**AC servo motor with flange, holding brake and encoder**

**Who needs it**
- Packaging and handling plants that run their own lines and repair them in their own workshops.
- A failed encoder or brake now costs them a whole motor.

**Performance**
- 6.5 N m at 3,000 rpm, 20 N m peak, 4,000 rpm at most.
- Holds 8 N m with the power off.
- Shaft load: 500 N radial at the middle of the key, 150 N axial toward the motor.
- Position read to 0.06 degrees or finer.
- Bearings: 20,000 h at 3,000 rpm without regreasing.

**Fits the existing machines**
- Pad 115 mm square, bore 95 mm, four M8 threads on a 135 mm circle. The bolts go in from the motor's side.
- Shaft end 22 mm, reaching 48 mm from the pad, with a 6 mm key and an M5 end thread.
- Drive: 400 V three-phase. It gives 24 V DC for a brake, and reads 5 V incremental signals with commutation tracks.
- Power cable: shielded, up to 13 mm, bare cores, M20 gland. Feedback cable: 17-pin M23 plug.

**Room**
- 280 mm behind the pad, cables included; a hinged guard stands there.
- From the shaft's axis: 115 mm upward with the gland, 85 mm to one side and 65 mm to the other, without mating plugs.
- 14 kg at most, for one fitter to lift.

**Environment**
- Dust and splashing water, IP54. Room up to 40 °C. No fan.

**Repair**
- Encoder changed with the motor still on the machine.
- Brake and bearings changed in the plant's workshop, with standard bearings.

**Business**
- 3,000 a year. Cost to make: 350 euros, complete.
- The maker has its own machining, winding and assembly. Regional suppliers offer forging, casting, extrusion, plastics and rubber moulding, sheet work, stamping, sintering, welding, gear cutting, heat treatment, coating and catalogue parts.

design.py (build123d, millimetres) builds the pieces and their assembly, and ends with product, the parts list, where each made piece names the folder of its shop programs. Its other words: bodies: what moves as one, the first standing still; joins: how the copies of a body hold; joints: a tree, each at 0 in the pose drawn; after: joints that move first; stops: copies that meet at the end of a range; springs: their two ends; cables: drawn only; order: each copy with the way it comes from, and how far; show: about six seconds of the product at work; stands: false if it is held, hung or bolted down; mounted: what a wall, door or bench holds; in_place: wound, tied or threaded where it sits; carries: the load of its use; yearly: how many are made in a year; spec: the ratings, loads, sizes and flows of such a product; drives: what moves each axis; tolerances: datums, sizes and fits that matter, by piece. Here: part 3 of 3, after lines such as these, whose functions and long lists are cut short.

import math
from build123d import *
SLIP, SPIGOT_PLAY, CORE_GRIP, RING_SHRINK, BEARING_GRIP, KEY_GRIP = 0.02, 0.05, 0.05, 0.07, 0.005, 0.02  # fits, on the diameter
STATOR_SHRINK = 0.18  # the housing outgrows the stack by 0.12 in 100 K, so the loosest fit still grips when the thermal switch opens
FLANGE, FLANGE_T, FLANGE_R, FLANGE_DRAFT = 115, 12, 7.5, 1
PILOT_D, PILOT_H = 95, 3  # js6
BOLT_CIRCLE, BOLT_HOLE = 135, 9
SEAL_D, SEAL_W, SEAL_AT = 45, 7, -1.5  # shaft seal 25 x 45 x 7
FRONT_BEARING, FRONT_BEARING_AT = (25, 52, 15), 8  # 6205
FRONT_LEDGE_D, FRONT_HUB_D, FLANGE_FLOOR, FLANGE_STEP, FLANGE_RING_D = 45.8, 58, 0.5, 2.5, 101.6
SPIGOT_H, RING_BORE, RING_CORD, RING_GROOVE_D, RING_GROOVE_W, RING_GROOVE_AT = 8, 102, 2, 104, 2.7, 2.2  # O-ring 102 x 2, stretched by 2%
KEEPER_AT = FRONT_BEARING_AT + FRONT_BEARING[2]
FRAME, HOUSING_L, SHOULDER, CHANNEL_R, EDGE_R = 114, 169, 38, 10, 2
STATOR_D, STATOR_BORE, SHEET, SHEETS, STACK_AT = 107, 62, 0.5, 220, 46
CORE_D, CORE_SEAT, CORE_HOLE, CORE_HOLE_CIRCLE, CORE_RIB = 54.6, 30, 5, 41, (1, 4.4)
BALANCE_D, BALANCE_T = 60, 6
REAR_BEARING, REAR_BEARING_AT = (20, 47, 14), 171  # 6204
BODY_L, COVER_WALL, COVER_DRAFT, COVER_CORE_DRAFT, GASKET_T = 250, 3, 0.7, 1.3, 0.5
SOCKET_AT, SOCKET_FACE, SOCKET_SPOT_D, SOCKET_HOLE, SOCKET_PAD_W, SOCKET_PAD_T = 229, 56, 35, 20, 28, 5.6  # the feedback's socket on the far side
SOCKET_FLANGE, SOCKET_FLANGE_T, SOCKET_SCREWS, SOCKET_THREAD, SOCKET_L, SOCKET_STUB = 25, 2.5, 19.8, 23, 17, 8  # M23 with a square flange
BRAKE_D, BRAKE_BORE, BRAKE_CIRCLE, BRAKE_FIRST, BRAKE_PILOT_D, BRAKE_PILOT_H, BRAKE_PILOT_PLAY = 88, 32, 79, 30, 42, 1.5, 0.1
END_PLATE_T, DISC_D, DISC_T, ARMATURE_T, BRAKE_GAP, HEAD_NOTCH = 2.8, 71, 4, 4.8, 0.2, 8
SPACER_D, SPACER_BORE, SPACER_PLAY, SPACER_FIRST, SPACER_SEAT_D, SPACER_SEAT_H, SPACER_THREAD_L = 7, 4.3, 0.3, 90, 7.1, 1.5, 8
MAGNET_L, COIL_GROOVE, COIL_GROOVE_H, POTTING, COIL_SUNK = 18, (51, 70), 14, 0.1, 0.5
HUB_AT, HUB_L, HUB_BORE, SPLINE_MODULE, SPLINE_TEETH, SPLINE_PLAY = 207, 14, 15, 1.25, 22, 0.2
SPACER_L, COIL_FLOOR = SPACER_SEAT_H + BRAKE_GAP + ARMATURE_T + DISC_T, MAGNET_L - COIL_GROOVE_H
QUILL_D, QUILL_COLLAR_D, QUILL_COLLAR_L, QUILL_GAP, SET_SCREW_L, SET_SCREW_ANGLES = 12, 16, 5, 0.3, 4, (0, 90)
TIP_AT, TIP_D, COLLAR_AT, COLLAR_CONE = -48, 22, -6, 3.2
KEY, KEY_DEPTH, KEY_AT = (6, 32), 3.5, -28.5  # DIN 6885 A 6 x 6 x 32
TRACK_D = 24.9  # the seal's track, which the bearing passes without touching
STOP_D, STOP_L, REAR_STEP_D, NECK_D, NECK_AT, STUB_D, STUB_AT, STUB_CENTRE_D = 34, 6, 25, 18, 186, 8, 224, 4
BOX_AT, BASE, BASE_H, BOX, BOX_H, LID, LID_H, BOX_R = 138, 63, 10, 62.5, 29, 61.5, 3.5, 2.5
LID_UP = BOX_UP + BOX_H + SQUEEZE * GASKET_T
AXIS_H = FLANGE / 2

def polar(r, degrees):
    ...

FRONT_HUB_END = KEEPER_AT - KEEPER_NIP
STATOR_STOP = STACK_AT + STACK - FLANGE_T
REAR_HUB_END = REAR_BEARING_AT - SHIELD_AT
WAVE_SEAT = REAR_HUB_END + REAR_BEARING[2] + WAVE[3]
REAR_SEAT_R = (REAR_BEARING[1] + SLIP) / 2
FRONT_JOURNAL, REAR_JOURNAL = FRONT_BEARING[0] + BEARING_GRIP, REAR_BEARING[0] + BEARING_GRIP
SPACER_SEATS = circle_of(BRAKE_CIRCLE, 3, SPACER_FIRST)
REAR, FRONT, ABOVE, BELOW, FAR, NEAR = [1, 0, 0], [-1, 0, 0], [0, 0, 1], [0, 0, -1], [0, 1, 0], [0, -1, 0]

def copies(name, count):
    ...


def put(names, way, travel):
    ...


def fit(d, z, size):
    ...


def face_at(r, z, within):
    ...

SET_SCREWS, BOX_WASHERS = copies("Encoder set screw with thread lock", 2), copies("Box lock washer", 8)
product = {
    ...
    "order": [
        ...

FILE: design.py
        {"group": "shield", "steps": [
            {"put": ["Rear shield-1"]}, put("@brake", REAR, 15), put(copies("Brake screw with thread lock", 3), REAR, 45), put("Wave washer-1", FRONT, 20), put("Bearing O-ring-1", FRONT, 15), put("O-ring-2", FRONT, 15)]},
        {"group": "encoder", "steps": [{"put": ["Encoder body-1", "Encoder shaft-1"]}, put("Encoder bracket-1", FRONT, 15), put(copies("Encoder screw with thread lock", 3), FRONT, 10)]},
        {"group": "cover", "steps": [{"put": ["Rear cover-1"]}, put("Feedback socket-1", FAR, 15), put(copies("Socket screw with thread lock", 4), FAR, 30)]},
        {"put": ["Housing-1"]},
        put("@stator", FRONT, 170),
        put("@rotor", FRONT, 240),
        put(copies("Flange screw with thread lock", 4), FRONT, 25),
        put("@shield", REAR, 80),  # the brake's leads are fed up the housing's slot while its rear end is still open, and drawn taut as the shield goes home
        put(copies("Shield sealing ring", 4), REAR, 15),
        put(copies("Shield screw with thread lock", 4), REAR, 25),
        put("Brake hub-1", REAR, 45),
        put("Hub circlip-1", REAR, 30),
        put("@encoder", REAR, 30),
        put(copies("Bracket screw with thread lock", 3), REAR, 30),
        put("Encoder plug-1", NEAR, 10),
        # a direct current in the winding holds the rotor, and the collar is turned to the edge of track U before it is locked
        *[put(screw, [0, *polar(1, a)], 10) for screw, a in zip(SET_SCREWS, SET_SCREW_ANGLES)],
        put("Cover gasket-1", REAR, 60),
        put("@cover", REAR, 60),
        put(copies("Cover sealing ring", 4), REAR, 12),
        put(copies("Cover screw with thread lock", 4), REAR, 70),
        {"group": "base", "steps": [
            {"put": ["Box base-1"]}, put("Lead grommet-1", BELOW, 10), put(["Terminal strip-1", "Signal terminal-1"], ABOVE, 20), put(copies("Terminal screw with thread lock", 4), ABOVE, 25)]},
        put("@base", ABOVE, 20),
        *[put(copies(name, count), ABOVE, 25) for name, count in (("Earth lug", 2), ("Earth lock washer", 3), ("Earth screw", 2), ("Earth terminal screw", 1))],
        put("Box gasket-1", ABOVE, 20),
        put("Terminal box-1", ABOVE, 20),
        put(BOX_WASHERS[:4], ABOVE, 30),
        put(copies("Box screw with thread lock", 4), ABOVE, 50),
        put("Power gland-1", FAR, 15),
        put("Box gasket-2", ABOVE, 10),
        put("Box lid-1", ABOVE, 10),
        put(BOX_WASHERS[4:], ABOVE, 10),
        put(copies("Lid screw with locking patch", 4), ABOVE, 15),
        put("Rating plate-1", ABOVE, 10),
        put(copies("Plate rivet", 4), ABOVE, 10),
        put("Shaft key-1", ABOVE, 10),
    ],
    "show": [{"move": {"brake": BRAKE_GAP}, "seconds": 0.4}, {"move": {"shaft": 270}, "seconds": 1.2}, {"move": {"shaft": -90}, "seconds": 1.2}, {"move": {"shaft": 1080}, "seconds": 2.8}, {"move": {"brake": 0}, "seconds": 0.4}],
    "tolerances": {
        # the housing's length, the flange's ledge, the shield's seat and the shaft's shoulders set the wave washer's room
        "Housing": {"general": "ISO 2768-mK", "datums": [[FRAME / 2 - 1.5, 0, 0], [STATOR_D / 2, 0, STATOR_STOP / 2]], "features": [
            fit(STATOR_D, STATOR_STOP / 2, "JS6"), fit(STATOR_D, HOUSING_L - SPIGOT_H / 2, "H7"), face_at(FRAME / 2 - 1.5, HOUSING_L, 0.05)]},
        "Front flange": {"general": "ISO 2768-mK", "datums": [[FRAME / 2 - 1, 0, FLANGE_T], [(STATOR_D - SPIGOT_PLAY) / 2, 0, FLANGE_T + 1]], "features": [
            fit(PILOT_D, -1, "js6"), *[fit(STATOR_D - SPIGOT_PLAY, FLANGE_T + z, "js6") for z in (1, SPIGOT_H - 1)],
            fit(FRONT_BEARING[1], KEEPER_AT - 5, "JS6"), fit(SEAL_D, SEAL_AT + SEAL_W / 2, "H8"), face_at(FRONT_HUB_D / 2 - 1, FRONT_HUB_END, 0.03), face_at(FRONT_LEDGE_D / 2 + 1.5, FRONT_BEARING_AT, 0.03)]},
        "Rear shield": {"general": "ISO 2768-mK", "datums": [[FRAME / 2 - 1.5, 0, 0], [(STATOR_D - SPIGOT_PLAY) / 2, 0, -1]], "features": [
            *[fit(STATOR_D - SPIGOT_PLAY, -z, "js6") for z in (1, SPIGOT_H - 1)], *[fit(2 * REAR_SEAT_R, z, "JS6") for z in (REAR_HUB_END + 2, 0)], face_at(REAR_SEAT_R - 2, WAVE_SEAT, 0.05)]},
        "Shaft": {"general": "ISO 2768-mK", "datums": [[FRONT_JOURNAL / 2 + 1, 0, KEEPER_AT]], "features": [
            fit(TIP_D, KEY_AT, "js6"), fit(TRACK_D, 0, "js7"), fit(FRONT_JOURNAL, KEEPER_AT - 5, "js5"), fit(CORE_SEAT, STACK_AT, "js6"), fit(REAR_JOURNAL, REAR_BEARING_AT + 5, "js5"),
            fit(HUB_BORE - SLIP, HUB_AT + 5, "js6"), fit(STUB_D - SLIP, STUB_AT + 5, "js6"), face_at(REAR_JOURNAL / 2 + 1, REAR_BEARING_AT, 0.05)]},
        "Stator lamination": {"features": [fit(STATOR_D + STATOR_SHRINK, SHEET / 2, [-0.02, 0.09])]},
        "Rotor lamination": {"features": [fit(CORE_SEAT - CORE_GRIP, SHEET / 2, [-0.035, 0.03])]},
        "Balance ring": {"features": [fit(CORE_SEAT - RING_SHRINK, BALANCE_T / 2, "JS7")]},
        "Brake hub": {"features": [fit(HUB_BORE, HUB_L / 2, "H7")]},
        # the spacers and their seats, disc and armature set the brake's gap
        "Brake body": {"datums": [[BRAKE_D / 2 - 2, 0, MAGNET_L]], "features": [{"at": [x + SPACER_D / 2 - 0.7, y, MAGNET_L - SPACER_SEAT_H], "place": 0.02} for x, y in SPACER_SEATS]},
        "Brake spacer": {"datums": [[SPACER_D / 2 - 1, 0, 0]], "features": [face_at(SPACER_D / 2 - 1, SPACER_L, 0.02)]},
        "Friction disc": {"datums": [[DISC_D / 2 - 3, 0, 0]], "features": [face_at(DISC_D / 2 - 3, DISC_T, 0.03)]},
        "Brake armature": {"datums": [[DISC_D / 2 - 5, 0, 0]], "features": [face_at(DISC_D / 2 - 5, ARMATURE_T, 0.02)]},
    },
    "carries": [{"on": ["Shaft-1"], "newtons": 500}],
    "stands": False,
    "mounted": ["Front flange-1"],
    "spec": {
        "grams": 12000,
        "size": [BODY_L - TIP_AT, FLANGE / 2 + SOCKET_FACE + SOCKET_FLANGE_T + SOCKET_L, AXIS_H + LID_UP + LID_H],
        "volts": 400, "watts": 2300, "ip": 54, "rpm": 4000,
        "ambient": 100,  # the air round the encoder at the rated load, in a room of 40 C
        "mates": [["Front flange-1", f"PCD {BOLT_CIRCLE}"]],
        "loads": [{"on": "Shaft-1", "newtons": 500, "way": BELOW, "at": [KEY_AT, 0, AXIS_H]}, {"on": "Shaft-1", "newtons": 150, "way": REAR, "at": [TIP_AT, 0, AXIS_H]}, {"joint": "shaft", "newton_metres": 20}],
    },
}
